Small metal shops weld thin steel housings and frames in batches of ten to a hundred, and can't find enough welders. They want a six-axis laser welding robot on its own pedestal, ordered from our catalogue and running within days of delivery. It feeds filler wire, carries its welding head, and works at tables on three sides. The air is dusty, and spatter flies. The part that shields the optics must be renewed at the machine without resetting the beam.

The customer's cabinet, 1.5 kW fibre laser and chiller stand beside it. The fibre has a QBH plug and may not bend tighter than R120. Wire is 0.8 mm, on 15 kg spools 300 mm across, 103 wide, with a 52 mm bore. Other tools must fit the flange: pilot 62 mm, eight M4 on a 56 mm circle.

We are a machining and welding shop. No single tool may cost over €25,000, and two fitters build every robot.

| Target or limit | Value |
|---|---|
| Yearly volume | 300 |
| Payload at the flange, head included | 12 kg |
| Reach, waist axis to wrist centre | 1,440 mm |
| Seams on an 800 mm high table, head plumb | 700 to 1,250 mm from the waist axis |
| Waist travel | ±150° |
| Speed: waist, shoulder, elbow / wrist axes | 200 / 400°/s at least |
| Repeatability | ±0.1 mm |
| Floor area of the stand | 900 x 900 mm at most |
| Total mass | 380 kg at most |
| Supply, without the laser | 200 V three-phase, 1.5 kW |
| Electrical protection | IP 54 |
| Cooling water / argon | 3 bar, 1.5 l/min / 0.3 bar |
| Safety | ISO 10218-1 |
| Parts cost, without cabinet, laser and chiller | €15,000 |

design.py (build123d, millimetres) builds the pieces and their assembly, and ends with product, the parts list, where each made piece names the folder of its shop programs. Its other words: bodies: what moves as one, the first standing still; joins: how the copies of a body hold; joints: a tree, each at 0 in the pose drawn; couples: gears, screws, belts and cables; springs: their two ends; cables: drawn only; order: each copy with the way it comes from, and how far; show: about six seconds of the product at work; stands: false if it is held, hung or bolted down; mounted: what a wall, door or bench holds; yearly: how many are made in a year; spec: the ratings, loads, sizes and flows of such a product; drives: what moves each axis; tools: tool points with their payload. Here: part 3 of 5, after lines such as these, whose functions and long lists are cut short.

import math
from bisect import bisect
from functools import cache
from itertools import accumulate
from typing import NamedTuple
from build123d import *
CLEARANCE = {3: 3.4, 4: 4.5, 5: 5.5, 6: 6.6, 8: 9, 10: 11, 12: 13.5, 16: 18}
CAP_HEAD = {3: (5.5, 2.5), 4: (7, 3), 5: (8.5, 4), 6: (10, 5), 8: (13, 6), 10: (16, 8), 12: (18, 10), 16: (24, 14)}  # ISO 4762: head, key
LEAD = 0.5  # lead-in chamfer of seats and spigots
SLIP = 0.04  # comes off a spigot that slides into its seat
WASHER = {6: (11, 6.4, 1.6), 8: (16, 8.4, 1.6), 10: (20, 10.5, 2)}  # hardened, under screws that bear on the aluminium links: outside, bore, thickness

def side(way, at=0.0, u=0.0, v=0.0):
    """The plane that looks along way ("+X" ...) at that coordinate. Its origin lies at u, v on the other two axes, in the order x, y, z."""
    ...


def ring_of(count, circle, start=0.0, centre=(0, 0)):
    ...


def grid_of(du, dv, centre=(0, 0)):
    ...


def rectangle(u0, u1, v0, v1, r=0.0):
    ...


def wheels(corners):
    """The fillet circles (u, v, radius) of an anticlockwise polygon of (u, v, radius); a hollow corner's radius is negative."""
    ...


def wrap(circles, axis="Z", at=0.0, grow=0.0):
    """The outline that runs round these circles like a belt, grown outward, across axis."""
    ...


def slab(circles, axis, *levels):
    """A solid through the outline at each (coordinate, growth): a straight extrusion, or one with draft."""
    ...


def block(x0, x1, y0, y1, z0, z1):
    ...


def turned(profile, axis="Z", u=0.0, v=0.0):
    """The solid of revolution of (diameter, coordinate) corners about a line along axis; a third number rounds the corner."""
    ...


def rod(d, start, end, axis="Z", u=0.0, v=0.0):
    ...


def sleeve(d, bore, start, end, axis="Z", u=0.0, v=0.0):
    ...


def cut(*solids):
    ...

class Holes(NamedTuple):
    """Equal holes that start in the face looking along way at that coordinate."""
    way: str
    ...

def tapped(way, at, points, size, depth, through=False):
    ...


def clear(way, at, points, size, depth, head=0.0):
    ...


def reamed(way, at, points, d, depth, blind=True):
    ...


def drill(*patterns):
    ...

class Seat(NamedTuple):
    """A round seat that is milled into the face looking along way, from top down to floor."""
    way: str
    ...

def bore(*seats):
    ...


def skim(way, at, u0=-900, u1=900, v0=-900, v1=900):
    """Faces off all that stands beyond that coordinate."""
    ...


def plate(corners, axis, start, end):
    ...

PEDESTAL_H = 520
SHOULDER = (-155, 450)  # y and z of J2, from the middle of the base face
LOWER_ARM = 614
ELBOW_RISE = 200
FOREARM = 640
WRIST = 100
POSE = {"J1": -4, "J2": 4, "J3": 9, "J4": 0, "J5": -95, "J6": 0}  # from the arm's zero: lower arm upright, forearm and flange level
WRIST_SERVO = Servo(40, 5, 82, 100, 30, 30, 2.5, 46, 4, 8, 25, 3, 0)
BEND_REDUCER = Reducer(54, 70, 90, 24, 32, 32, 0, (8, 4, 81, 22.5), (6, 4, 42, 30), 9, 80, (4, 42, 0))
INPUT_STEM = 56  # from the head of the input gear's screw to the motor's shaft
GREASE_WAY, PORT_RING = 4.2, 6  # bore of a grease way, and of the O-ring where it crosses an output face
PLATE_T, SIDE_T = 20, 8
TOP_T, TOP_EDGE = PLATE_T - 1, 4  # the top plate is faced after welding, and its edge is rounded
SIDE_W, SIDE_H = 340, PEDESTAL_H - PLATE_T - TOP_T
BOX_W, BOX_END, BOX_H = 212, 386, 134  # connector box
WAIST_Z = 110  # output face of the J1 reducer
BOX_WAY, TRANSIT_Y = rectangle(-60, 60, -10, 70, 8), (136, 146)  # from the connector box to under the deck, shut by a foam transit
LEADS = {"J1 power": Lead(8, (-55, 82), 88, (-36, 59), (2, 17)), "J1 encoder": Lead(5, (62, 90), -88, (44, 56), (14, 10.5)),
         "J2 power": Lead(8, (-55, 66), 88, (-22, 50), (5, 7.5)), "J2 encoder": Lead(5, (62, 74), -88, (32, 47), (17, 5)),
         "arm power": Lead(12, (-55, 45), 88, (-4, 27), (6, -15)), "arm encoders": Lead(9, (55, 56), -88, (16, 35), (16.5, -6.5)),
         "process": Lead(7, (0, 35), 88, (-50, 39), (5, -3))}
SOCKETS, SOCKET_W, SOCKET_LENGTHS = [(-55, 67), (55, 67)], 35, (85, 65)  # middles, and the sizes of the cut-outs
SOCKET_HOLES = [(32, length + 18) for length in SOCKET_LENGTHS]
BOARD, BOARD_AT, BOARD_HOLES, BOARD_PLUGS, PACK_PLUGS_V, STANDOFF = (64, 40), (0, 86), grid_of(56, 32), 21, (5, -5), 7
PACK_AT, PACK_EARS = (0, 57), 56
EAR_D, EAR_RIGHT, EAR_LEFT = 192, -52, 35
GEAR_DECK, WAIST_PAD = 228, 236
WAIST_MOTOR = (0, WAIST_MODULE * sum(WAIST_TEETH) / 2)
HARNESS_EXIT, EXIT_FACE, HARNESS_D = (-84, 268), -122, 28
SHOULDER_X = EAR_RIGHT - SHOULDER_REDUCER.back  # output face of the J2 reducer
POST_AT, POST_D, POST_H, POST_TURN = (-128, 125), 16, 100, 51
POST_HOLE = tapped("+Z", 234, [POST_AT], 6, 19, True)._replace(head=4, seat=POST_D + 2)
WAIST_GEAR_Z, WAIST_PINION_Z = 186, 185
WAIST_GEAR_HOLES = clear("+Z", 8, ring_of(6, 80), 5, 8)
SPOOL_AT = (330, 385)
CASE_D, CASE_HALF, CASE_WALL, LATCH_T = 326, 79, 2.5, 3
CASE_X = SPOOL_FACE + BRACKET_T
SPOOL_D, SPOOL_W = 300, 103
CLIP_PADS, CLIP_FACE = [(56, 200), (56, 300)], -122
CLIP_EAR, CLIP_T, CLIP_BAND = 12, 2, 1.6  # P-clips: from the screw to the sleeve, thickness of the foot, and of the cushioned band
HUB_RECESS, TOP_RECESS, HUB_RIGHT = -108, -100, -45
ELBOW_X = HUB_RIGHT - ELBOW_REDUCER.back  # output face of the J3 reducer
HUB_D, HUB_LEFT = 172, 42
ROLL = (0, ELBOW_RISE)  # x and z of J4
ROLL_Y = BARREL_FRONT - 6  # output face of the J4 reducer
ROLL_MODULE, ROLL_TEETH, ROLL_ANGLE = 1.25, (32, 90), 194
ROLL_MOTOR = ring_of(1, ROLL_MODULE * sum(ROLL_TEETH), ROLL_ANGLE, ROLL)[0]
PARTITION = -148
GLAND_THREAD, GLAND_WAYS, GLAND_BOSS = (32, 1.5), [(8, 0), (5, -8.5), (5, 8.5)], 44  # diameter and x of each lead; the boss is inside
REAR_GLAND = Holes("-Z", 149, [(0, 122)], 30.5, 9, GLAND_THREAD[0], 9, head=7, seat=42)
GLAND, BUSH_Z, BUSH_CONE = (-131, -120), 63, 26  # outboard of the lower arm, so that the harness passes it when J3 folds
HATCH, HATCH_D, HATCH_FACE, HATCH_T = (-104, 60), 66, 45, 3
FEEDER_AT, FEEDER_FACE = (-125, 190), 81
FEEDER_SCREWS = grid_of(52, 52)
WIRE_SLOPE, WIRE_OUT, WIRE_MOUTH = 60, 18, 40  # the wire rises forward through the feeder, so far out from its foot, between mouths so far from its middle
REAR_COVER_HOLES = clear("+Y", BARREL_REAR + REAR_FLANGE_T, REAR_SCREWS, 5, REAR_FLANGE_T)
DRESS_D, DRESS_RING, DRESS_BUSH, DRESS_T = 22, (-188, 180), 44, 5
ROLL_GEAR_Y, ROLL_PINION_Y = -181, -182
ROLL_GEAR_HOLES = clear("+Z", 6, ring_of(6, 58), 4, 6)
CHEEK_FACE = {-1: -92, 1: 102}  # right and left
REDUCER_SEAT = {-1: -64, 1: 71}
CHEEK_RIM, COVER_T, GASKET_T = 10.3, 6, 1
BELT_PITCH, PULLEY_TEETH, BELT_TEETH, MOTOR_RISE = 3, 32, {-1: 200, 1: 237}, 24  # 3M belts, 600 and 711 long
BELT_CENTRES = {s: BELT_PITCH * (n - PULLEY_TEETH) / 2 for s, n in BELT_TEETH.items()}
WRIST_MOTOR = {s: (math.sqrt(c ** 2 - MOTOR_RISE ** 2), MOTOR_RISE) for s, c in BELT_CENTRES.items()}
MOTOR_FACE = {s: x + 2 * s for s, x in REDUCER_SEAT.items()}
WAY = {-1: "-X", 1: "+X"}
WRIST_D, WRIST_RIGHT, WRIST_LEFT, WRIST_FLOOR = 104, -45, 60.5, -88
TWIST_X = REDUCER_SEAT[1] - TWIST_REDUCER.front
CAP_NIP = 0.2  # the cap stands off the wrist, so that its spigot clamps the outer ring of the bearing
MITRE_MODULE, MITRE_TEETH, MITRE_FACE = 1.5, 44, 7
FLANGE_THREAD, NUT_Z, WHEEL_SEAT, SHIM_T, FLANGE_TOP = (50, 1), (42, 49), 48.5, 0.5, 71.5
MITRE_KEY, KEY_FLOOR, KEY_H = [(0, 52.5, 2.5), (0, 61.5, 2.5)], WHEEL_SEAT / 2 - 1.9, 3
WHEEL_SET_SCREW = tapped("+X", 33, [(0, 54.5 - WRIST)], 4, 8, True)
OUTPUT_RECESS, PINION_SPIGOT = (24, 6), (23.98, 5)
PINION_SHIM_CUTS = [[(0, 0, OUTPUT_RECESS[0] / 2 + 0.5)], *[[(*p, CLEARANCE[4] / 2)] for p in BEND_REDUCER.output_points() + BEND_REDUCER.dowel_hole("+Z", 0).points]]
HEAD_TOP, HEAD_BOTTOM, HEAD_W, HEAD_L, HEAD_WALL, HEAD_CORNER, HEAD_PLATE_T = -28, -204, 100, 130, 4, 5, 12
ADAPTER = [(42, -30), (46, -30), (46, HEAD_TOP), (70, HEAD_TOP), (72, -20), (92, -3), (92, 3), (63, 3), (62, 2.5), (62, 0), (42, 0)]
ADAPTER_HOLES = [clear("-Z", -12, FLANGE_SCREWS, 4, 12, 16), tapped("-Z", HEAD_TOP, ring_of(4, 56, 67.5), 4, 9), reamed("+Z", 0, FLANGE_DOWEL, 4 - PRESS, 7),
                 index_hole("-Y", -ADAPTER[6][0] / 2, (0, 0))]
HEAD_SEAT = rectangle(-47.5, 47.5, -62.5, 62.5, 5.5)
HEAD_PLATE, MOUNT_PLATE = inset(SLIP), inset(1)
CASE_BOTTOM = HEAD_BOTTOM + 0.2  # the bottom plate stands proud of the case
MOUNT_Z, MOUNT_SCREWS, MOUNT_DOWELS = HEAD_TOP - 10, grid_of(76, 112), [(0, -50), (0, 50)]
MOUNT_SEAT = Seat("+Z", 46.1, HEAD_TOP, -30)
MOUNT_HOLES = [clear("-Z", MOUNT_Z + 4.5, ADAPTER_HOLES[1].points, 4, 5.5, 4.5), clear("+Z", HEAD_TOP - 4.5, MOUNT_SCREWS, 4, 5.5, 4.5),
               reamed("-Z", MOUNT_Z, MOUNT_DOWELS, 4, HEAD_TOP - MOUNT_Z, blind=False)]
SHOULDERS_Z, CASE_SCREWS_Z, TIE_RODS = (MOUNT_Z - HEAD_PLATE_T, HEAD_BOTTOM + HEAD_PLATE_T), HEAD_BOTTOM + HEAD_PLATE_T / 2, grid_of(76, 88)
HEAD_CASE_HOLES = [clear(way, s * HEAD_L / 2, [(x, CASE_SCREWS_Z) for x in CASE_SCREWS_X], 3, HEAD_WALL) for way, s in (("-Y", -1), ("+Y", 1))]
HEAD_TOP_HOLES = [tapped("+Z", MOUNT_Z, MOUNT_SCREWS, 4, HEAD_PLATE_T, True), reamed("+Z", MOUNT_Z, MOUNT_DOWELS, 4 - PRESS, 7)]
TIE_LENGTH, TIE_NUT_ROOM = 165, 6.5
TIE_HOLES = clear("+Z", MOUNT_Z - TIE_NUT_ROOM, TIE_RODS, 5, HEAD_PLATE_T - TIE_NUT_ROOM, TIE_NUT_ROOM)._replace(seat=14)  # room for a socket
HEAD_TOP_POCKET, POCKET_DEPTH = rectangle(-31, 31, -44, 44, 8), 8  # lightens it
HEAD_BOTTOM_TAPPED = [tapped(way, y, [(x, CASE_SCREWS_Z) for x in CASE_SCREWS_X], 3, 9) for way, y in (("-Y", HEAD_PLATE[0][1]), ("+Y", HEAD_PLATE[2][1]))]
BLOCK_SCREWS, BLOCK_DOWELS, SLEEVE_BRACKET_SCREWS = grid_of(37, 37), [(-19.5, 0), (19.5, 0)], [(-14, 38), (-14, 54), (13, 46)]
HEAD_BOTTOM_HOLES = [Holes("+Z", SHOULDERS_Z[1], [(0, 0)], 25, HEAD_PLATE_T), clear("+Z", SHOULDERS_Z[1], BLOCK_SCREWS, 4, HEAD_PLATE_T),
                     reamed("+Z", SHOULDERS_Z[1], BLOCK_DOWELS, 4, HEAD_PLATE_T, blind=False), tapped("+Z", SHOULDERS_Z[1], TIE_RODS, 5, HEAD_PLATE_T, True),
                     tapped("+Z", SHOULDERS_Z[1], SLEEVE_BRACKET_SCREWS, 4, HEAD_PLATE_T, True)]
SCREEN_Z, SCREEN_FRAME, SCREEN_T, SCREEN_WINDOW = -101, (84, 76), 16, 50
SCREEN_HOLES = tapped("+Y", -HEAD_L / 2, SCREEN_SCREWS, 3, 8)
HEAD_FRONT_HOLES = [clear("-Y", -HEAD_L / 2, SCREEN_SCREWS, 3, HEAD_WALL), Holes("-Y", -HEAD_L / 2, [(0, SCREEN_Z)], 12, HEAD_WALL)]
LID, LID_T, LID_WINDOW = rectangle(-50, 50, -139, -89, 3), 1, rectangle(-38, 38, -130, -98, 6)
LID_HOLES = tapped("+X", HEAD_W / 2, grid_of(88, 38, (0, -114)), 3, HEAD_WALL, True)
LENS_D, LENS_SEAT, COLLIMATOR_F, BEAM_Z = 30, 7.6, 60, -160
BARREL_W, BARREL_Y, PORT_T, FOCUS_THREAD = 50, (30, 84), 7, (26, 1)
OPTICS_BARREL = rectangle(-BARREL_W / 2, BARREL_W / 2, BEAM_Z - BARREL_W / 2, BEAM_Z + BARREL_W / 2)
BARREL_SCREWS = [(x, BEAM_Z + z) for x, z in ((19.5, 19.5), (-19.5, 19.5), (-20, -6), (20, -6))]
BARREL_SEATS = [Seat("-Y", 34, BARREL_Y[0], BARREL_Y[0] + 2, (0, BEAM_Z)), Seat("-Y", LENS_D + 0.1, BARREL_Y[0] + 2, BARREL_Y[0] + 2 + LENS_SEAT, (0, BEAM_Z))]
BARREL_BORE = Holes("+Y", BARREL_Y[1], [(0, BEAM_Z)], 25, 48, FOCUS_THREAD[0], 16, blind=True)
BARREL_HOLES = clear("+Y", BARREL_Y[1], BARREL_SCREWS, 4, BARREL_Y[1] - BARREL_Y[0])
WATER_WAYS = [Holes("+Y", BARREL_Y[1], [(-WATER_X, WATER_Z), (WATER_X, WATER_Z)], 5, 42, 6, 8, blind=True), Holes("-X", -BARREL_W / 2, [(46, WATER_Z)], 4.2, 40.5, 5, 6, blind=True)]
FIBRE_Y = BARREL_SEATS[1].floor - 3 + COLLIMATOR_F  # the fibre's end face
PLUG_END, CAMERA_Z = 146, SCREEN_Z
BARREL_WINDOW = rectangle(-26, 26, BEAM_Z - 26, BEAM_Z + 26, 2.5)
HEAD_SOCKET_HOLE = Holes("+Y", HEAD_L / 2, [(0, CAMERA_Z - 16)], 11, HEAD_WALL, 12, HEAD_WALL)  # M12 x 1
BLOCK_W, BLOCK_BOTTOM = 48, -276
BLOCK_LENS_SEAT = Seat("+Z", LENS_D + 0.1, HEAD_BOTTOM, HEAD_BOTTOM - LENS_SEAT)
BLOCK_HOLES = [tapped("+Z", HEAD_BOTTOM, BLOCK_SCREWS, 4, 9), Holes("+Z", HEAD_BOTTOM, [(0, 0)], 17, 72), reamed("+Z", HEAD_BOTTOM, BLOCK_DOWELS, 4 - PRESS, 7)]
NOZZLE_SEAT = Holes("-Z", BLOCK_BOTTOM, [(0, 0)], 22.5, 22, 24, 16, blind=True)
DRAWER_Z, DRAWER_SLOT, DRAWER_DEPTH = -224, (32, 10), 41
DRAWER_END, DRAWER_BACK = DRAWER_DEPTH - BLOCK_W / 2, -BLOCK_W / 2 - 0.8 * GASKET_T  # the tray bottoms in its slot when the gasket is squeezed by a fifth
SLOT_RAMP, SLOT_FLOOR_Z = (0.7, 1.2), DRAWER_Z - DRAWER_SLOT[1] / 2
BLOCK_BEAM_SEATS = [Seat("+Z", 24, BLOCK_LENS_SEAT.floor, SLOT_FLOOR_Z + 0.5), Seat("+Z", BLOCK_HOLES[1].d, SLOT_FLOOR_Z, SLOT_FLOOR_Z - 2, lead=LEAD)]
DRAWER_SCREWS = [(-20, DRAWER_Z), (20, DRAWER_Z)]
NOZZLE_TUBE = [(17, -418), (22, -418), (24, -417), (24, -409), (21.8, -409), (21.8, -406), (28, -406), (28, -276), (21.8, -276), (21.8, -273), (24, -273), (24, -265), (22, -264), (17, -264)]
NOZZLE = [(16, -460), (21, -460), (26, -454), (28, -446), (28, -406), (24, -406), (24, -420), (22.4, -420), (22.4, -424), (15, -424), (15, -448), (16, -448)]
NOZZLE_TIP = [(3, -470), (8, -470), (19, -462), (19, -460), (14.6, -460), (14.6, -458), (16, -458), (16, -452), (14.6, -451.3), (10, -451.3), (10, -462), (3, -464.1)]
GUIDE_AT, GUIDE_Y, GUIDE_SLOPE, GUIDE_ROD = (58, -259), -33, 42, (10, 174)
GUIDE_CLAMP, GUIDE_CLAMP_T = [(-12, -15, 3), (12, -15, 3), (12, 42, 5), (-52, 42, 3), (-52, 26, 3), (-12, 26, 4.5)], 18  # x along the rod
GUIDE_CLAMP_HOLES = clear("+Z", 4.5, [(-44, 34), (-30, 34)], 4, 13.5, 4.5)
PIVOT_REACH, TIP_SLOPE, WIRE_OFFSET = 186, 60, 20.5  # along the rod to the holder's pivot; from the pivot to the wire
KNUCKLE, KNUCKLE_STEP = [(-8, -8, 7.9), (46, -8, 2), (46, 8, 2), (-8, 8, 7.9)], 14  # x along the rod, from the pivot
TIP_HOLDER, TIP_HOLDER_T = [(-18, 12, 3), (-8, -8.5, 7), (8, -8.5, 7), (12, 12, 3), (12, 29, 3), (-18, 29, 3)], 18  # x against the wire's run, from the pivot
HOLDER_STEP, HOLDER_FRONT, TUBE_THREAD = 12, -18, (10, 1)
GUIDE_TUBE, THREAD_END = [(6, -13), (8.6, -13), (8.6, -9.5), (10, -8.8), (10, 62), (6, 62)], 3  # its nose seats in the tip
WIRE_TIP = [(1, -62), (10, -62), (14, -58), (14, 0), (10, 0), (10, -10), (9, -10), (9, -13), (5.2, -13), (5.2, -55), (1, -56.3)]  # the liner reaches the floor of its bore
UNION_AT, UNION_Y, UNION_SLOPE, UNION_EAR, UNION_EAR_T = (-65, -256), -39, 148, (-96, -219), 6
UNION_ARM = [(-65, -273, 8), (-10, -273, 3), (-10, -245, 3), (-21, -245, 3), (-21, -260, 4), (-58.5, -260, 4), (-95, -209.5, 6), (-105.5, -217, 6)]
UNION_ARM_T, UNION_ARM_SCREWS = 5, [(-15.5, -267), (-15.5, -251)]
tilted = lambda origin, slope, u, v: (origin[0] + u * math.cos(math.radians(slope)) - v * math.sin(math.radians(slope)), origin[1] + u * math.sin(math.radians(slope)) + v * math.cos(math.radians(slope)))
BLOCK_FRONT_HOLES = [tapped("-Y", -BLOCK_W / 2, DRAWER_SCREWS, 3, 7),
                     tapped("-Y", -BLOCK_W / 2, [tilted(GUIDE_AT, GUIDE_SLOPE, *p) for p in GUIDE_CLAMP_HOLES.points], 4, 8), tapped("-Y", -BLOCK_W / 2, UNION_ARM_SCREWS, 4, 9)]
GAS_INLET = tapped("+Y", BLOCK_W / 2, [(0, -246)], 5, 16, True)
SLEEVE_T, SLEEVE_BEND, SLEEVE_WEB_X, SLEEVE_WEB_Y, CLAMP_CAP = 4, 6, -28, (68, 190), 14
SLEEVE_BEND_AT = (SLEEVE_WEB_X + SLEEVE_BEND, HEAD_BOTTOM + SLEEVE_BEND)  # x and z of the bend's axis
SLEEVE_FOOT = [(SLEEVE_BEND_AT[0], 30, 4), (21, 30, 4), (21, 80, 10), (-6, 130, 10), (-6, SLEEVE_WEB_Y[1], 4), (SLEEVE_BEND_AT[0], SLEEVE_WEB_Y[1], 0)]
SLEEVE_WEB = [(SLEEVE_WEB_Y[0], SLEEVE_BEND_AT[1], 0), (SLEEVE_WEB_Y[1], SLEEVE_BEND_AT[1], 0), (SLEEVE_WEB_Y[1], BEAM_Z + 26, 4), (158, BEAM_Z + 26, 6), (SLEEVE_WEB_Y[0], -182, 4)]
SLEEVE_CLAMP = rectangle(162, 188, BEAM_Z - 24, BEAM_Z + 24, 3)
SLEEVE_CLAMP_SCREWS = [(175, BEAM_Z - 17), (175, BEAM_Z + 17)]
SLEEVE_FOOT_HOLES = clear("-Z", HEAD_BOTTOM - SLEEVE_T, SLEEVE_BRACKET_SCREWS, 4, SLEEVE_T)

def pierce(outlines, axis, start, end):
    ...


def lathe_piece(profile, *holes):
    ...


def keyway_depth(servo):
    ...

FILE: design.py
def make_pinion_shim():
    """Sets the backlash of the mitre gears, together with the shim under the wheel: picked from 0.3 to 0.8 thick."""
    with BuildPart() as shim:
        add(rod(BEND_REDUCER.boss, 0, SHIM_T))
        pierce(PINION_SHIM_CUTS, "Z", 0, SHIM_T)
    return shim.part


# ---------------------------------------------------------------- laser head
def make_head_adapter():
    return lathe_piece(ADAPTER, *ADAPTER_HOLES)


def make_mounting_plate():
    with BuildPart() as mount:
        add(plate(MOUNT_PLATE, "Z", MOUNT_Z, HEAD_TOP))
        bore(MOUNT_SEAT)
        drill(*MOUNT_HOLES)
    return mount.part


def make_head_top():
    with BuildPart() as top:
        add(plate(HEAD_PLATE, "Z", SHOULDERS_Z[0], MOUNT_Z))
        cut(plate(HEAD_TOP_POCKET, "Z", SHOULDERS_Z[0], SHOULDERS_Z[0] + POCKET_DEPTH))
        drill(*HEAD_TOP_HOLES, TIE_HOLES)
    return top.part


def make_head_bottom():
    with BuildPart() as bottom:
        add(plate(HEAD_PLATE, "Z", HEAD_BOTTOM, SHOULDERS_Z[1]))
        drill(*HEAD_BOTTOM_HOLES, *HEAD_BOTTOM_TAPPED)
    return bottom.part


def make_head_case():
    with BuildPart() as case:
        with BuildSketch(Plane.XY.offset(CASE_BOTTOM)):
            RectangleRounded(HEAD_W, HEAD_L, HEAD_CORNER)
            RectangleRounded(HEAD_W - 2 * HEAD_WALL, HEAD_L - 2 * HEAD_WALL, HEAD_CORNER - HEAD_WALL, mode=Mode.SUBTRACT)
        extrude(amount=HEAD_TOP - CASE_BOTTOM)
        cut(plate(HEAD_SEAT, "Z", SHOULDERS_Z[0], HEAD_TOP), plate(HEAD_SEAT, "Z", CASE_BOTTOM, SHOULDERS_Z[1]))
        ends = case.faces().sort_by(Axis.Z)
        chamfer([edge for end in (ends[0], ends[-1]) for edge in end.inner_wires()[0].edges()], LEAD)
        cut(plate(LID_WINDOW, "X", HEAD_W / 2 - HEAD_WALL, HEAD_W / 2), plate(BARREL_WINDOW, "Y", HEAD_L / 2 - HEAD_WALL, HEAD_L / 2))
        drill(*HEAD_CASE_HOLES, *HEAD_FRONT_HOLES, LID_HOLES, HEAD_SOCKET_HOLE)
    return case.part


def make_sleeve_bracket():
    (x, z), outside = SLEEVE_BEND_AT, SLEEVE_BEND + SLEEVE_T
    with BuildPart() as bracket:
        add(sleeve(2 * outside, 2 * SLEEVE_BEND, *SLEEVE_WEB_Y, "Y", x, z))
        add(block(x - outside, x, *SLEEVE_WEB_Y, z - outside, z), mode=Mode.INTERSECT)
        add([plate(SLEEVE_FOOT, "Z", HEAD_BOTTOM - SLEEVE_T, HEAD_BOTTOM), plate(SLEEVE_WEB, "X", SLEEVE_WEB_X - SLEEVE_T, SLEEVE_WEB_X)])
        drill(SLEEVE_FOOT_HOLES, clear("+X", SLEEVE_WEB_X, SLEEVE_CLAMP_SCREWS, 4, SLEEVE_T))
    return bracket.part


def make_service_lid():
    with BuildPart() as lid:
        add(plate(LID, "X", 0, LID_T))
        drill(clear("+X", LID_T, LID_HOLES.points, 3, LID_T))
    return lid.part


def about_screen(width, height, r):
    return rectangle(-width / 2, width / 2, SCREEN_Z - height / 2, SCREEN_Z + height / 2, r)


SCREEN_FRONT = -HEAD_L / 2 - SCREEN_T
SCREEN_ROOM, SCREEN_OPENING = about_screen(62, 58, 4.5), about_screen(SCREEN_WINDOW, SCREEN_WINDOW, 3.5)


def make_screen_frame():
    with BuildPart() as frame:
        add(plate(about_screen(*SCREEN_FRAME, 3), "Y", SCREEN_FRONT, -HEAD_L / 2))
        cut(plate(SCREEN_ROOM, "Y", SCREEN_FRONT + 2, -HEAD_L / 2), plate(SCREEN_OPENING, "Y", SCREEN_FRONT, 0))
        drill(SCREEN_HOLES)
    return frame.part


def make_optics_barrel():
    with BuildPart() as barrel:
        add(plate(OPTICS_BARREL, "Y", *BARREL_Y))
        bore(*BARREL_SEATS)
        drill(BARREL_BORE, BARREL_HOLES, *WATER_WAYS)
    return barrel.part


DRAWER_POCKET = rectangle(-DRAWER_SLOT[0] / 2, DRAWER_SLOT[0] / 2, DRAWER_Z - DRAWER_SLOT[1] / 2, DRAWER_Z + DRAWER_SLOT[1] / 2, 4.4)


def make_lens_block():
    half = BLOCK_W / 2
    with BuildPart() as body:
        add(block(-half, half, -half, half, BLOCK_BOTTOM, HEAD_BOTTOM))
        cut(plate(DRAWER_POCKET, "Y", -half, DRAWER_DEPTH - half))
        chamfer(body.faces().sort_by(Axis.Y)[0].inner_wires()[0].edges(), *SLOT_RAMP, reference=body.faces().sort_by(Axis.Y)[0])
        bore(BLOCK_LENS_SEAT, *BLOCK_BEAM_SEATS)
        drill(*BLOCK_HOLES, NOZZLE_SEAT, *BLOCK_FRONT_HOLES, GAS_INLET)
    return body.part


DRAWER_FACE = rectangle(-24, 24, DRAWER_Z - 8, DRAWER_Z + 8, 2)
DRAWER_TRAY = rectangle(-15.8, 15.8, DRAWER_Z - 4.9, DRAWER_Z + 4.9, 4.4)
# A threaded ring clamps the glass on an O-ring that lies in a groove, all below the tray's top: nothing on this side touches the slot.
# Under the tray a spring-energised PTFE seal, pressed into its groove, slides on the slot's floor and shuts the gas off from the lens
TRAY_BOTTOM, TRAY_TOP, GLASS_Z, GLASS = DRAWER_TRAY[0][1], DRAWER_TRAY[2][1], DRAWER_Z - 0.9, (22, 2)
RING_THREAD, GROOVE_W, SEAL_GRIP = (24, 0.75), 2, 0.1
RING_HOLE = Holes("+Z", TRAY_TOP, [(0, 0)], 23.2, 4.4, RING_THREAD[0], 3.2)
DRAWER_SEATS = [Seat("+Z", GLASS[0] + 0.1, TRAY_TOP, GLASS_Z), Seat("+Z", 16, GLASS_Z, TRAY_BOTTOM)]
DRAWER_GROOVES = [Seat("+Z", GLASS[0] + 0.1, GLASS_Z, GLASS_Z - 1.15), Seat("-Z", 22.6, TRAY_BOTTOM, TRAY_BOTTOM + 1.6)]  # their outer walls
WINDOW_RING = [(18, 0), (GLASS[0], 0), (GLASS[0], 0.8), (RING_THREAD[0], 0.8), (RING_THREAD[0], 3.5), (18, 3.5)]
DRAWER_HOLES = clear("-Y", DRAWER_BACK - 3, DRAWER_SCREWS, 3, 3)
DRAWER_GASKET_CUTS = [wheels(DRAWER_POCKET), *[[(*p, CLEARANCE[3] / 2)] for p in DRAWER_SCREWS]]


def make_window_drawer():
    with BuildPart() as drawer:
        add(plate(DRAWER_FACE, "Y", DRAWER_HOLES.at, DRAWER_BACK))
        add(plate(DRAWER_TRAY, "Y", DRAWER_BACK, DRAWER_END))
        bore(*DRAWER_SEATS)
        cut(*[sleeve(groove.d, groove.d - 2 * GROOVE_W, groove.top, groove.floor) for groove in DRAWER_GROOVES])
        drill(DRAWER_HOLES, RING_HOLE)
    return drawer.part


def make_drawer_gasket():
    with BuildPart() as gasket:
        add(plate(DRAWER_FACE, "Y", -GASKET_T, 0))
        pierce(DRAWER_GASKET_CUTS, "Y", -GASKET_T, 0)
    return gasket.part


def make_nozzle_tube():
    return lathe_piece(NOZZLE_TUBE)


def make_nozzle():
    return lathe_piece(NOZZLE)


def make_nozzle_tip():
    return lathe_piece(NOZZLE_TIP)


GUIDE_ROD_BORE = reamed("+X", 12, [(0, 0)], GUIDE_ROD[0], 24, blind=False)
GUIDE_KNOB_HOLE = tapped("-Y", -15, [(0, 0)], 6, 11, True)


def make_guide_clamp():
    with BuildPart() as clamp:
        add(plate(GUIDE_CLAMP, "Z", -GUIDE_CLAMP_T / 2, GUIDE_CLAMP_T / 2))
        drill(GUIDE_CLAMP_HOLES, GUIDE_ROD_BORE, GUIDE_KNOB_HOLE)
    return clamp.part


GUIDE_ROD_PROFILE = [(0, 0), (9, 0), (GUIDE_ROD[0] - SLIP, 0.5), (GUIDE_ROD[0] - SLIP, GUIDE_ROD[1] - 0.5), (9, GUIDE_ROD[1]), (0, GUIDE_ROD[1])]


def make_guide_rod():
    return lathe_piece(GUIDE_ROD_PROFILE)


KNUCKLE_HOLES = [reamed("+X", KNUCKLE[1][0], [(0, 0)], GUIDE_ROD[0], 24), tapped("+Z", TIP_HOLDER_T / 2, [(35, 0)], 4, 5, True), tapped("+Z", 0, [(0, 0)], 5, TIP_HOLDER_T / 2, True)]


def make_guide_knuckle():
    with BuildPart() as knuckle:
        add(plate(KNUCKLE, "Z", -TIP_HOLDER_T / 2, TIP_HOLDER_T / 2))
        skim("+Z", 0, u1=KNUCKLE_STEP)
        drill(*KNUCKLE_HOLES)
    return knuckle.part


TIP_HOLDER_HOLES = [Holes("-X", HOLDER_FRONT, [(WIRE_OFFSET, 0)], 10.2, 30), tapped("+Z", TIP_HOLDER_T / 2, [(-3, WIRE_OFFSET)], 4, 5, True),
                    clear("+Z", TIP_HOLDER_T / 2, [(0, 0)], 5, TIP_HOLDER_T / 2)]


def make_tip_holder():
    with BuildPart() as holder:
        add(plate(TIP_HOLDER, "Z", -TIP_HOLDER_T / 2, TIP_HOLDER_T / 2))
        skim("-Z", 0, v1=HOLDER_STEP)
        drill(*TIP_HOLDER_HOLES)
    return holder.part


def make_guide_tube():
    return lathe_piece(GUIDE_TUBE)


def make_wire_tip():
    return lathe_piece(WIRE_TIP)


UNION_ARM_HOLES = [clear("-Y", -UNION_ARM_T, UNION_ARM_SCREWS, 4, UNION_ARM_T), tapped("-Y", -UNION_ARM_T, [UNION_EAR], 5, UNION_ARM_T, True)]


def make_union_arm():
    with BuildPart() as arm:
        add(plate(UNION_ARM, "Y", -UNION_ARM_T, 0))
        drill(*UNION_ARM_HOLES)
    return arm.part


# ================================================================ bought pieces
def hexagon(flats, start, end):
    return plate([(*p, 0) for p in ring_of(6, flats / math.cos(math.pi / 6))], "Z", start, end)


def octagon(flats, start, end, r):
    return plate([(*p, r) for p in ring_of(8, flats / math.cos(math.pi / 8), 22.5)], "Z", start, end)


@cache
def make_screw(size, length):
    """ISO 4762."""
    head, key = CAP_HEAD[size]
    with BuildPart() as screw:
        add(turned([(0, -length), (0.76 * size, -length), (size, 0.12 * size - length), (size, 0), (head, 0), (head, 0.9 * size), (head - 0.2 * size, size), (0, size)]))
        cut(hexagon(key, 0.45 * size, size))
    return screw.part


@cache
def make_set_screw(size, length):
    """ISO 4026."""
    with BuildPart() as screw:
        add(turned([(0, -length), (0.68 * size, -length), (size, 0.16 * size - length), (size, 0), (0, 0)]))
        cut(hexagon(size / 2, -0.45 * size, 0))
    return screw.part


def make_nut(size=4):
    """ISO 4032."""
    flats, height = {4: (7, 3.2), 5: (8, 4.7)}[size]
    with BuildPart() as nut:
        add(hexagon(flats, 0, height))
        cut(rod(size, 0, height))
    return nut.part


def make_tie_rod():
    return lathe_piece([(0, -TIE_LENGTH), (3.8, -TIE_LENGTH), (5, 0.6 - TIE_LENGTH), (5, 0), (0, 0)])


@cache
def make_ring(d, hole, length):
    """A washer, spacer, dowel or disc."""
    with BuildPart() as ring:
        add(sleeve(d, hole, 0, length))
    return ring.part


@cache
def make_o_ring(inner, cord):
    with BuildPart() as ring:
        Torus((inner + cord) / 2, cord / 2)
    return ring.part


def make_lip_seal(shaft, d, width):
    step = (d - shaft) / 2
    return lathe_piece([(shaft + step / 2, 0), (d, 0), (d, width), (d - step * 0.6, width), (d - step * 0.6, 1.8), (shaft + step * 0.7, 1.8),
                        (shaft + step * 0.7, width - 1), (shaft, width - 2), (shaft + step / 2, width / 2)])


def bearing_rings(shaft, d, width):
    middle = shaft + 0.4 * (d - shaft)
    race = [(middle, 0), (middle, 0.3 * width), (shaft + 0.7 * (d - shaft), 0.3 * width), (shaft + 0.7 * (d - shaft), 0.7 * width), (middle, 0.7 * width), (middle, width)]
    groove = [(r + 0.1, z + dz) for (r, z), dz in zip(race, (0, -0.05, -0.05, 0.05, 0.05, 0))]
    return lathe_piece([(shaft, 0), *race, (shaft, width)]), lathe_piece([(d, 0), (d, width), *groove[::-1]])


def shaft_key(servo, start, end):
    return block(0, keyway_depth(servo) - 0.2, 0.02 - servo.key / 2, servo.key / 2 - 0.02, start, end)


def motor_bays(servo):
    """Diameter of the stator, and where stator, brake and encoder lie."""
    return 0.76 * servo.square, (-0.68 * servo.body, -servo.flange - 4), (-servo.body + 4, -0.74 * servo.body), (-servo.length + 4, -servo.body - 4)


@cache
def servo_parts(servo):
    """Frame, stator, brake, encoder and rotor."""
    half, (stator, windings, brake, encoder), journal = servo.square / 2, motor_bays(servo), servo.shaft * 1.25
    flats = min(servo.square, servo.circle - CAP_HEAD[servo.screw][0] - 2) - 0.04 * servo.square
    with BuildPart() as frame:
        add(plate(rectangle(-half, half, -half, half, 0.11 * servo.square), "Z", -servo.flange, 0))
        add(octagon(flats, -servo.body, -servo.flange, 0.12 * servo.square))
        add(turned([(0, 0), (servo.pilot - SLIP, 0), (servo.pilot - SLIP, servo.spigot - 0.5), (servo.pilot - 1, servo.spigot), (0, servo.spigot)]))
        shoulder = servo.body + 0.3 * (servo.length - servo.body)
        add(turned([(0, -servo.body), (0.92 * flats, -servo.body), (servo.cap + 2, -shoulder), (servo.cap, -servo.length, 0.08 * servo.cap), (0, -servo.length)]))
        if servo.square > 100:  # cooling ribs, the seam and screws of the end bell, and the sockets for power and encoder
            for turn in range(0, 360, 90):
                add([Rot(0, 0, turn) * block(flats / 2 - 2, half, y - 3, y + 3, -0.66 * servo.body, -servo.flange) for y in (-18, 0, 18)])
            add(octagon(flats + 3, -0.82 * servo.body, -0.72 * servo.body, 16))
            add([rod(9, -shoulder, -servo.body, "Z", u, v) for u, v in ring_of(4, servo.cap + 24, 45)])
            add([rod(26, flats / 2 - 4, half + 24, "X", 0, 16 - servo.body), rod(16, servo.cap / 2 - 4, servo.cap / 2 + 22, "X", 0, 14 - servo.length)])
        else:  # one keyed socket for power, brake and encoder
            add(block(-8, 8, servo.cap / 2 - 4, servo.cap / 2 + 6.5, 1 - servo.length, 13 - servo.length))
        cut(rod(journal + 0.1, encoder[1], servo.spigot), rod(stator, *windings), rod(stator, *brake), rod(0.8 * servo.cap, *encoder))
        drill(clear("+Z", 0, servo.corners(), servo.screw, servo.flange))
    with BuildPart() as rotor:
        add([rod(journal, encoder[1] - 2, servo.spigot + 1), rod(0.56 * stator, windings[0] + 2, windings[1] - 2)])
        add(turned([(0, 0), (servo.shaft - 0.02, 0), (servo.shaft - 0.02, servo.reach - 0.5), (servo.shaft - 1, servo.reach), (0, servo.reach)]))
        add(shaft_key(servo, servo.spigot + 6, servo.reach - 1))
        if servo.end_screw:
            drill(tapped("+Z", servo.reach, [(0, 0)], servo.end_screw, 3 * servo.end_screw))
    return (frame.part, lathe_piece([(0.56 * stator + 1, windings[0]), (stator, windings[0]), (stator, windings[1]), (0.56 * stator + 1, windings[1])]),
            lathe_piece([(journal + 0.4, brake[0]), (stator, brake[0]), (stator, brake[1]), (journal + 0.4, brake[1])]),
            lathe_piece([(0, encoder[0]), (0.8 * servo.cap, encoder[0]), (0.8 * servo.cap, encoder[1]), (journal + 0.4, encoder[1]), (journal + 0.4, encoder[1] - 2.5), (0, encoder[1] - 2.5)]),
            rotor.part)


def pilot_ring(r):
    """Bore and place of the O-ring on the pilot."""
    return r.pilot - 3, r.back + 5


def face_ring(r):
    """Bore of the O-ring in the output face. It lies inside the screw circle, so that no screw hole passes it by."""
    return r.bore + 2


def cycloidal_case(r):
    groove, z = pilot_ring(r)
    with BuildPart() as case:
        add(turned([(r.boss + 0.2, 6), (r.pilot - SLIP, 6), (r.pilot - SLIP, r.front), (r.flange, r.front), (r.flange, r.back), (r.pilot - SLIP, r.back),
                    (r.pilot - SLIP, r.length - 1), (r.pilot - 2, r.length), (r.boss + 0.2, r.length)]))
        cut(sleeve(r.pilot + 1, groove, z - 1.35, z + 1.35))
        drill(clear("-Z", r.front, r.case_points(), r.case[1], r.back - r.front))
    return case.part


def cycloidal_output(r, hub=0):
    """The carrier, with the room of the cycloid discs between its two flanges; hub is the diameter of a hollow input."""
    inside = [(hub + 0.2, r.length), (hub + 0.2, 19.5), (r.bore, 19.5)] if hub else [(r.bore, r.length)]
    with BuildPart() as output:
        add(turned([(r.bore, 0), (r.boss - 1, 0), (r.boss - SLIP, 0.5), (r.boss - SLIP, r.length), *inside]))
        cut(sleeve(face_ring(r) + 5.4, face_ring(r), 0, 1.5))
        drill(tapped("-Z", 0, r.output_points(), r.output[1], r.tapped), r.dowel_hole("-Z", 0, tight=0))
        if r.port:
            cut(rod(PORT_RING + 4.6, 0, 1.5, "Z", -r.port), rod(GREASE_WAY, 0, r.length - 12, "Z", -r.port))
        cut(sleeve(r.boss + 1, 0.8 * r.boss, r.length - 18, r.length - 8))
    return output.part


def shaft_end(r, gap, servo):
    """Where the motor's shaft ends in the reducer's coordinates, with gap between the flanges of the two."""
    return r.back + gap - servo.reach


def input_gear(r, gap, servo):
    end = shaft_end(r, gap, servo)
    with BuildPart() as stem:
        add(turned([(6.6, end - INPUT_STEM), (r.bore - 0.2, end - INPUT_STEM), (r.bore - 0.2, end - 8), (36, end - 8), (36, end + 34), (servo.shaft + 1, end + 34),
                    (servo.shaft, end + 33.5), (servo.shaft, end), (6.6, end)]))
        cut(block(0, keyway_depth(servo), -servo.key / 2, servo.key / 2, end, end + 40))
    return stem.part


def hollow_input(r, hub, flange, face, journal, end, holes):
    return lathe_piece([(r.bore, 20), (hub, 20), (hub, r.length + 1), (flange, r.length + 1), (flange, face), (journal, face), (journal, end - 0.5), (journal - 1, end), (r.bore, end)], holes)


WAIST_INPUT_HOLES = tapped("+Z", WAIST_GEAR_Z - WAIST_Z, WAIST_GEAR_HOLES.points, 5, 7, True)
ROLL_INPUT_HOLES = tapped("+Z", ROLL_GEAR_Y - ROLL_Y, ROLL_GEAR_HOLES.points, 4, 6, True)


@cache
def strain_wave_parts():
    """Case with circular spline, output with flexspline, and wave generator."""
    r = BEND_REDUCER
    case = lathe_piece([(r.boss + 0.1, 3), (r.pilot - 1, 3), (r.pilot - 0.01, 3.5), (r.pilot - 0.01, r.front), (r.flange, r.front), (r.flange, r.back), (8.1, r.back), (8.1, 28), (51, 28),
                        (51, 13), (r.boss + 0.1, 13)], clear("+Z", r.back, r.case_points(), 4, r.back - r.front))
    recess, depth = OUTPUT_RECESS
    output = lathe_piece([(0, depth), (recess, depth), (recess, LEAD), (recess + 1, 0), (r.boss - 1, 0), (r.boss - SLIP, 0.5), (r.boss - SLIP, 12.8),
                          (50.6, 12.8), (50.6, 27), (49, 27), (49, 14), (36, 14), (36, 17), (0, 17)],
                         tapped("-Z", 0, r.output_points(), 4, r.tapped), r.dowel_hole("-Z", 0, tight=0))
    with BuildPart() as generator:
        add(turned([(0, 19), (48.8, 19), (48.8, 26.5), (7.98, 26.5), (7.98, 50.5), (7, 51), (0, 51)]))
        add(shaft_key(WRIST_SERVO, 35, 50))
    return case, output, generator.part


def belt_tooth(grow=0.0):
    return [(-1.0 - grow, -0.38), (-0.5 - grow, -1.5 - grow), (0.5 + grow, -1.5 - grow), (1.0 + grow, -0.38)]


PULLEY_R = PULLEY_TEETH * BELT_PITCH / math.tau
PULLEY_SET_SCREW = tapped("-X", -9, [(0, 3)], 3, 5.2, True)


def make_pulley(flanged):
    angles = [((k + 0.5) * BELT_PITCH + u) / PULLEY_R for k in range(PULLEY_TEETH) for u, _ in belt_tooth(0.1)]
    radii = [PULLEY_R + h for _ in range(PULLEY_TEETH) for _, h in belt_tooth(0.1)]
    with BuildPart() as pulley:
        add([rod(18, 0, 18), *[rod(35, 6, 7), rod(35, 17, 18)] * flanged])
        add(Solid.extrude(Face(Wire.make_polygon([(r * math.cos(a), r * math.sin(a), 7) for r, a in zip(radii, angles)])), (0, 0, 10)))
        cut(rod(WRIST_SERVO.shaft, 0, 18), block(0, keyway_depth(WRIST_SERVO), -1.5, 1.5, 0, 18))
        drill(PULLEY_SET_SCREW)
    return pulley.part


def make_belt(s):
    run, turn = BELT_CENTRES[s], math.pi * PULLEY_R

    def along(travel, height):
        r, lower, travel = PULLEY_R + height, travel >= run + turn, travel % (run + turn)
        x, y = (travel - run / 2, r) if travel < run else (run / 2 + r * math.sin((travel - run) / PULLEY_R), r * math.cos((travel - run) / PULLEY_R))
        return (run / 2 - x, -y, -4.5) if lower else (run / 2 + x, y, -4.5)

    teeth = Wire.make_polygon([along(((k + 0.5) * BELT_PITCH + u) % (2 * (run + turn)), h + 0.03) for k in range(BELT_TEETH[s]) for u, h in belt_tooth()])
    with BuildPart() as belt:
        extrude(Face(wrap([(0, 0, PULLEY_R + 0.8), (run, 0, PULLEY_R + 0.8)], "Z", -4.5), [teeth]), amount=9, dir=(0, 0, 1))
    return belt.part


def mitre_gear(hub, phase, *holes):
    """Apex at the origin, hub toward -z."""
    r, root = MITRE_MODULE * MITRE_TEETH / 2, 1.27 * MITRE_MODULE
    toe, lean = 1 - MITRE_FACE / (r * math.sqrt(2)), math.sqrt(0.5)
    flank = [(1.75, -2.4), (1.08, 0), (0.45, MITRE_MODULE)]
    heel = [Vector(r + h * lean, t, h * lean - r) for t, h in flank + [(-t, h) for t, h in flank[::-1]]]
    tooth = Solid.make_loft([Wire.make_polygon([p * size for p in heel]) for size in (1, toe)], ruled=True)
    d, z = 2 * (r - root * lean), -r - root * lean
    with BuildPart() as wheel:
        add(turned([*hub, (d, z - 2), (d, z), (d * toe, z * toe)]))
        add([Rot(0, 0, 360 * (k + phase) / MITRE_TEETH) * tooth for k in range(MITRE_TEETH)])
        drill(*holes)
    return wheel.part


MITRE_HOLES = clear("+Z", -38, BEND_REDUCER.output_points(), 4, 9, 8)


def make_mitre_pinion():
    back, (spigot, length) = SHIM_T - TWIST_X, PINION_SPIGOT
    return mitre_gear([(51, -32), (0, -32), (0, back - length), (spigot - 1, back - length), (spigot, back - length + LEAD), (spigot, back), (54, back), (54, -40)], 0.5,
                      MITRE_HOLES, BEND_REDUCER.dowel_hole("-Z", back))


def make_mitre_wheel():
    back, half = NUT_Z[1] + SHIM_T - WRIST, MITRE_KEY[0][2]
    with BuildPart() as wheel:
        add(mitre_gear([(WHEEL_SEAT, -29.2), (WHEEL_SEAT, back + 0.5), (WHEEL_SEAT + 1, back), (66, back), (66, -42), (58, -38)], 0, WHEEL_SET_SCREW))
        cut(block(0, KEY_FLOOR + KEY_H + 0.2, -half, half, back, 0))
    return wheel.part


def make_mitre_key():
    with BuildPart() as key:
        add(slab(MITRE_KEY, "X", KEY_FLOOR, KEY_FLOOR + KEY_H))
    return key.part


@cache
def make_ring_nut(thread, d, height):
    """With four slots for a hook spanner."""
    with BuildPart() as nut:
        add(sleeve(d, thread, 0, height))
        cut(*[Rot(0, 0, turn) * block(d / 2 - 1.5, d, -2, 2, 0, height) for turn in range(0, 360, 90)])
    return nut.part


def make_socket(k):
    half, insert = SOCKET_LENGTHS[k] / 2, SOCKET_LENGTHS[k] / 2 - 0.5
    with BuildPart() as socket:
        add([plate(rectangle(-21.5, 21.5, -half - 14, half + 14, 4), "Z", 0, 4), plate(rectangle(-21.5, 21.5, -half - 4, half + 4, 4), "Z", 4, 29),
             plate(rectangle(-17, 17, -insert, insert, 3), "Z", -16, 0)])
        cut(plate(rectangle(-17, 17, -insert, insert, 2), "Z", 14, 29))
        add(block(15, 18, -2, 2, 14, 27))  # key
        drill(clear("+Z", 4, grid_of(*SOCKET_HOLES[k]), 4, 4))
    return socket.part


def make_cable_transit():
    with BuildPart() as transit:
        add(plate([(u * 1.005, max(v + 0.3, 0), r * (v > 0)) for u, v, r in BOX_WAY], "Y", *TRANSIT_Y))
        cut(*[rod(lead.d, *TRANSIT_Y, "Y", *lead.transit) for lead in LEADS.values()])
    return transit.part


def make_diamond_pin():
    """Its head is relieved along x, toward the round dowel."""
    with BuildPart() as pin:
        add(rod(12, 0, 30))
        cut(*[Rot(0, 0, turn) * block(4.5, 7, -7, 7, 16, 30) for turn in (30, -30, 150, 210)])
    return pin.part


def make_eye_bolt():
    """DIN 580, M10."""
    with BuildPart() as bolt:
        add([rod(10, -17, 0), turned([(0, 0), (25, 0), (25, 2), (16, 8), (0, 8)]), Pos(0, 0, 22.5) * Rot(0, 90, 0) * make_o_ring(25, 10)])
    return bolt.part


@cache
def make_grommet(hole, wall, way):
    return lathe_piece([(way, -wall), (hole - 1, -wall), (hole + 0.4, 0.7 - wall), (hole + 0.4, 0), (hole + 5, 0), (hole + 5, 2), (way, 2)])


def make_dress_bush():
    bore, seat = DRESS_D + 3, DRESS_BUSH + 0.1
    return lathe_piece([(bore + 12, -14), (seat - 2, -14), (seat, -11), (seat, 0), (seat + 8, 0), (seat + 8, 10), (bore + 12, 10), (bore, 2, 10), (bore, -6, 10)])


def make_blanking_plug():
    return lathe_piece([(0, -6), (6, -6), (6.9, -5), (6.9, 0), (10, 0), (10, 1.5), (0, 1.5)])


def make_battery_pack():
    with BuildPart() as pack:
        add([plate(rectangle(-PACK_EARS / 2 - 4, PACK_EARS / 2 + 4, -7, 7, 3), "Z", 0, 3), plate(rectangle(-7, 7, 1, 17, 6), "X", -24, 24)])
        drill(clear("+Z", 3, [(-PACK_EARS / 2, 0), (PACK_EARS / 2, 0)], 3, 3))
    return pack.part


def make_wire_spool():
    return lathe_piece([(52, 0), (SPOOL_D, 0), (SPOOL_D, 5), (280, 5), (280, SPOOL_W - 5), (SPOOL_D, SPOOL_W - 5), (SPOOL_D, SPOOL_W), (52, SPOOL_W),
                        (52, 70), (200, 70), (200, 33), (52, 33)])


def clip_centre(d):
    """From a P-clip's screw to the middle of what it holds: aside, and up from its seat."""
    return d / 2 + CLIP_EAR, d / 2 + CLIP_BAND


def make_clip(d):
    """Its cushion is drawn as it lies when the screw has closed the band on the sleeve."""
    reach, rise = clip_centre(d)
    with BuildPart() as clip:
        add([block(-reach, 9, -8, 8, 0, CLIP_T), rod(d + 2 * CLIP_BAND, -8, 8, "Y", -reach, rise)])
        cut(rod(d, -8, 8, "Y", -reach, rise))
        drill(clear("+Z", CLIP_T, [(0, 0)], 6, CLIP_T))
    return clip.part


def make_elbow_bush():
    """Strain relief: its barb locks behind the elbow's floor, its ribs in the harness sleeve, and its cone eases the bend."""
    return lathe_piece([(HARNESS_D, -10), (31, -10), (32.4, -9.3), (32.4, 0), (48, 0), (48, 6), (44, 8), (HARNESS_D + 4, BUSH_CONE), (HARNESS_D, BUSH_CONE)])


def make_rear_gland():
    with BuildPart() as gland:
        add([rod(GLAND_THREAD[0], -REAR_GLAND.depth, 0), hexagon(36, 0, 5), rod(GLAND_THREAD[0], 5, 8), hexagon(36, 8, 18), turned([(0, 18), (35, 18), (33, 24, 3), (0, 24)])])
        cut(*[rod(d, -REAR_GLAND.depth, 24, "Z", x) for d, x in GLAND_WAYS])
    return gland.part


def sleeve_clamp_half(start, end):
    with BuildPart() as half:
        add(plate(SLEEVE_CLAMP, "X", start, end))
        cut(rod(DRESS_D, 0, 300, "Y", 0, BEAM_Z))
        drill(clear("+X", end, SLEEVE_CLAMP_SCREWS, 4, end - start))
    return half.part

def make_feeder():
    with BuildPart() as feeder:
        add([plate(rectangle(-33, 33, -33, 33, 7), "Z", 0, 5), plate(rectangle(-33, 33, -20, 20, 4), "Z", 5, 32), plate(rectangle(-20, 20, -33, 33, 4), "Z", 5, 32)])
        add([octagon(61, 32, 60, 8), turned([(0, 60), (52, 60), (50, 68, 3), (0, 68)])])
        add(Rot(0, 0, -WIRE_SLOPE) * rod(10, -WIRE_MOUTH, WIRE_MOUTH, "X", 0, WIRE_OUT))  # wire inlet and outlet, in line with the rolls
        drill(clear("+Z", 5, FEEDER_SCREWS, 5, 5))
    return feeder.part


def make_fibre_socket():
    """QBH bayonet with the fibre's plug in it; z = 0 is the fibre's end face."""
    thread, end = FOCUS_THREAD[0], PLUG_END - FIBRE_Y
    return lathe_piece([(14, -24), (thread - 1.5, -24), (thread, -23), (thread, -3), (24, -3), (24, 0), (25.5, 0), (25.5, 18), (19, 20), (19, end - 12), (12, end), (0, end), (0, 0), (14, 0)])


def make_lens():
    return lathe_piece([(0, 0), (LENS_D, 0), (LENS_D, 6), (0, 6)])


BENDER_PORT_HOLES = tapped("+Y", BARREL_Y[0], BARREL_SCREWS, 4, PORT_T, True)


def make_camera():
    """Beam bender with its port for the collimator; the camera looks down through its mirror."""
    floor, collar = HEAD_BOTTOM + HEAD_PLATE_T, BEAM_Z + 42
    with BuildPart() as camera:
        add([plate(rectangle(-24, 24, -24, 24, 4), "Z", floor, floor + 6), rod(42, floor, collar), block(-14.5, 14.5, -14.5, 14.5, collar, CAMERA_Z + 14)])
        add([plate(OPTICS_BARREL, "Y", BARREL_Y[0] - PORT_T, BARREL_Y[0]), rod(BARREL_SEATS[0].d - SLIP, BARREL_Y[0], BARREL_SEATS[0].floor, "Y", 0, BEAM_Z),
             rod(29, 0, BARREL_Y[0], "Y", 0, BEAM_Z)])
        add([rod(8, 15, 36, "X", y, collar - 6) for y in (-8, 8)])  # tilt screws
        cut(rod(25, floor, collar), rod(25, 0, BARREL_Y[1], "Y", 0, BEAM_Z))
        add(Pos(0, 0, BEAM_Z) * Rot(45, 0, 0) * block(-14, 14, -19, 19, 0, 1.5))  # dichroic mirror
        drill(clear("+Z", floor + 6, BLOCK_SCREWS, 4, 6), BENDER_PORT_HOLES)
    return camera.part


def make_window_ring():
    """With two slots for a spanner."""
    with BuildPart() as ring:
        add(turned(WINDOW_RING))
        cut(block(-11, 11, -0.6, 0.6, 2.5, 3.5))
    return ring.part


def make_head_socket():
    return lathe_piece([(0, -9), (12, -9), (12, 0), (17, 0), (17, 4), (12, 4), (12, 14), (0, 14)])


def make_screen():
    with BuildPart() as screen:
        add(plate(about_screen(61.6, 57.6, 4.5), "Y", SCREEN_FRONT + 2, -HEAD_L / 2))
    return screen.part


@cache
def make_fitting(thread):
    with BuildPart() as fitting:
        add([rod(thread, -5, 0), hexagon(10, 0, 6), rod(10, 6, 18)])
        cut(rod(thread / 2, -5, 8), rod(6, 8, 18))
    return fitting.part


def make_knob():
    with BuildPart() as knob:
        add(turned([(0, -16), (4.6, -16), (6, -15.3), (6, 0), (14, 0), (14, 4), (34, 6, 2), (34, 16, 3), (0, 16)]))
        cut(*[rod(8, 3, 17, "Z", *p) for p in ring_of(8, 38)])
    return knob.part


UNION_EAR_HOLE = clear("-Y", -BLOCK_W / 2 - UNION_ARM_T - UNION_EAR_T, [UNION_EAR], 5, UNION_EAR_T)


def make_liner_union():
    axis = Plane((UNION_AT[0], UNION_Y, UNION_AT[1]), z_dir=(math.cos(math.radians(UNION_SLOPE)), 0, math.sin(math.radians(UNION_SLOPE))))
    with BuildPart() as union:
        add(axis * turned([(0, -4), (10, -4), (12, 4), (18, 6), (18, 40), (15, 44), (15, 56), (0, 56)]))
        add(slab([(*tilted(UNION_AT, UNION_SLOPE, 34, 0), 5), (*UNION_EAR, 6.5)], "Y", UNION_EAR_HOLE.at, UNION_EAR_HOLE.at + UNION_EAR_T))
        cut(axis * rod(5.2, -5, 57))
        drill(UNION_EAR_HOLE)
    return union.part


FLOOR = Location()
BASE = Pos(0, 0, PEDESTAL_H)
TURRET = BASE * Rot(0, 0, POSE["J1"])
ARM = TURRET * Pos(0, *SHOULDER) * Rot(POSE["J2"], 0, 0)
ELBOW = ARM * Pos(0, 0, LOWER_ARM) * Rot(-POSE["J3"], 0, 0)
FORK = ELBOW * Pos(0, -FOREARM, ELBOW_RISE) * Rot(0, -POSE["J4"], 0)
HAND = FORK * Rot(-90 - POSE["J5"], 0, 0)
TOOL = HAND * Pos(0, 0, -WRIST) * Rot(0, 0, -POSE["J6"])


def on(frame, way, at=0.0, u=0.0, v=0.0, turn=0.0):
    return frame * side(way, at, u, v).location * Rot(0, 0, turn)


def at_each(frame, way, at, points, piece):
    return [on(frame, way, at, u, v) * piece for u, v in points]


def screws(frame, way, at, points, size, length):
    return at_each(frame, way, at, points, make_screw(size, length))


def screws_in(frame, holes, size, length, lift=0.0):
    return [frame * plane.location * make_screw(size, length) for plane in holes.planes(lift)]


def washers_in(frame, holes, size):
    return [frame * plane.location * make_ring(*WASHER[size]) for plane in holes.planes()]


def plugs_in(frame, *patterns, sunk=2):
    return [frame * plane.location * make_set_screw(holes.thread, holes.thread) for holes in patterns for plane in holes.planes(-sunk)]


def dowel_in(output, r):
    size, circle, angle = r.dowel
    return on(output, "+Z", -1.25 * size, *ring_of(1, circle, angle)[0]) * make_ring(size, 0, 2.5 * size)


def case_screws(frame, r, length):
    return screws(frame, "-Z", r.front, r.case_points(), r.case[1], length)


def motor_screws(frame, servo, length, step=1):
    return screws(frame, "-Z", -servo.flange, servo.corners()[::step], servo.screw, length)


PEDESTAL_TOP = Pos(0, 0, PEDESTAL_H - TOP_T)
COLUMN_SIDES = [Rot(0, 0, turn) * on(FLOOR, "-Y", SIDE_T * (turn % 180 > 0) - SIDE_W / 2, 0, PLATE_T) for turn in (270, 0, 90, 180)]
GUSSETS = [place * Pos(SIDE_T / 2, 0, SIDE_T) * Rot(0, -90, 0) for place in COLUMN_SIDES]
PANEL_AT = BASE * Pos(0, BOX_END, 0)
BOARD_PLACE = on(PANEL_AT, "-Y", -STANDOFF, *BOARD_AT)
PACK_PLACE = on(PANEL_AT, "-Y", 0, *PACK_AT)
J1_CASE, J1_OUTPUT, J1_MOTOR = on(TURRET, "+Z", WAIST_Z), on(BASE, "+Z", WAIST_Z), on(TURRET, "-Z", WAIST_PAD, *WAIST_MOTOR)
J1_GEAR, J1_PINION = on(TURRET, "+Z", WAIST_GEAR_Z), on(TURRET, "+Z", WAIST_PINION_Z, *WAIST_MOTOR, -90)
J2_CASE, J2_OUTPUT, J2_MOTOR = on(TURRET, "+X", SHOULDER_X, *SHOULDER), on(ARM, "+X", SHOULDER_X), on(TURRET, "-X", EAR_LEFT, *SHOULDER)
J3_CASE, J3_OUTPUT, J3_MOTOR = on(ELBOW, "+X", ELBOW_X), on(ARM, "+X", ELBOW_X, 0, LOWER_ARM), on(ELBOW, "-X", HUB_LEFT, turn=-90)
J4_CASE, J4_OUTPUT, J4_MOTOR = on(ELBOW, "+Y", ROLL_Y, *ROLL), on(FORK, "+Y", FOREARM + ROLL_Y), on(ELBOW, "-Y", PARTITION, *ROLL_MOTOR)
J4_GEAR, J4_PINION = on(ELBOW, "+Y", ROLL_GEAR_Y, *ROLL), on(ELBOW, "+Y", ROLL_PINION_Y, *ROLL_MOTOR, 180 - ROLL_ANGLE)
J2_GAP, J3_GAP = EAR_LEFT - EAR_RIGHT, HUB_LEFT - HUB_RIGHT
BELT_SLOPE = {s: s * math.degrees(math.asin(MOTOR_RISE / BELT_CENTRES[s])) for s in WAY}
WAVE = {s: on(FORK, WAY[s], REDUCER_SEAT[s] - s * BEND_REDUCER.front) for s in WAY}
WAVE_SHAFT = {s: WAVE[s] * Rot(0, 0, BELT_SLOPE[s]) for s in WAY}
BELT_MOTOR = {s: on(FORK, WAY[s], MOTOR_FACE[s], *WRIST_MOTOR[s]) for s in WAY}
BELT_SHAFT = {s: BELT_MOTOR[s] * Rot(0, 0, BELT_SLOPE[s] + 180 / PULLEY_TEETH * (BELT_TEETH[s] % 2)) for s in WAY}
PULLEYS = [place for s in WAY for place in (WAVE_SHAFT[s] * Pos(0, 0, BEND_REDUCER.back + 1), BELT_SHAFT[s] * Pos(0, 0, 7))]
BELTS = {s: WAVE_SHAFT[s] * Pos(0, 0, BEND_REDUCER.back + 13) for s in WAY}
COVERS = {s: FORK * Pos(CHEEK_FACE[s] + s * GASKET_T, 0, 0) for s in WAY}
CAP_AT = HAND * Pos(0, 0, WRIST_FLOOR - CAP_NIP)
CASE_AT, LID_AT, SPINDLE_AT = on(TURRET, "-X", CASE_X + CASE_HALF, *SPOOL_AT), on(TURRET, "+X", CASE_X + CASE_HALF, *SPOOL_AT), on(TURRET, "+X", CASE_X + CASE_WALL, *SPOOL_AT)
HATCH_AT, FEEDER_PLACE = on(ELBOW, "+X", HATCH_FACE, *HATCH), on(ELBOW, "+X", FEEDER_FACE, *FEEDER_AT)
DRESS_AT = ELBOW * Pos(0, REAR_COVER_HOLES.at, 0)
POST_PLACE = on(TURRET, "+Z", POST_HOLE.at, *POST_AT)
DRESS_CLIPS = [on(ARM, "-X", CLIP_FACE - CLIP_T, *CLIP_PADS[1], 180), POST_PLACE * Pos(0, 0, POST_H) * Rot(0, 0, POST_TURN)]
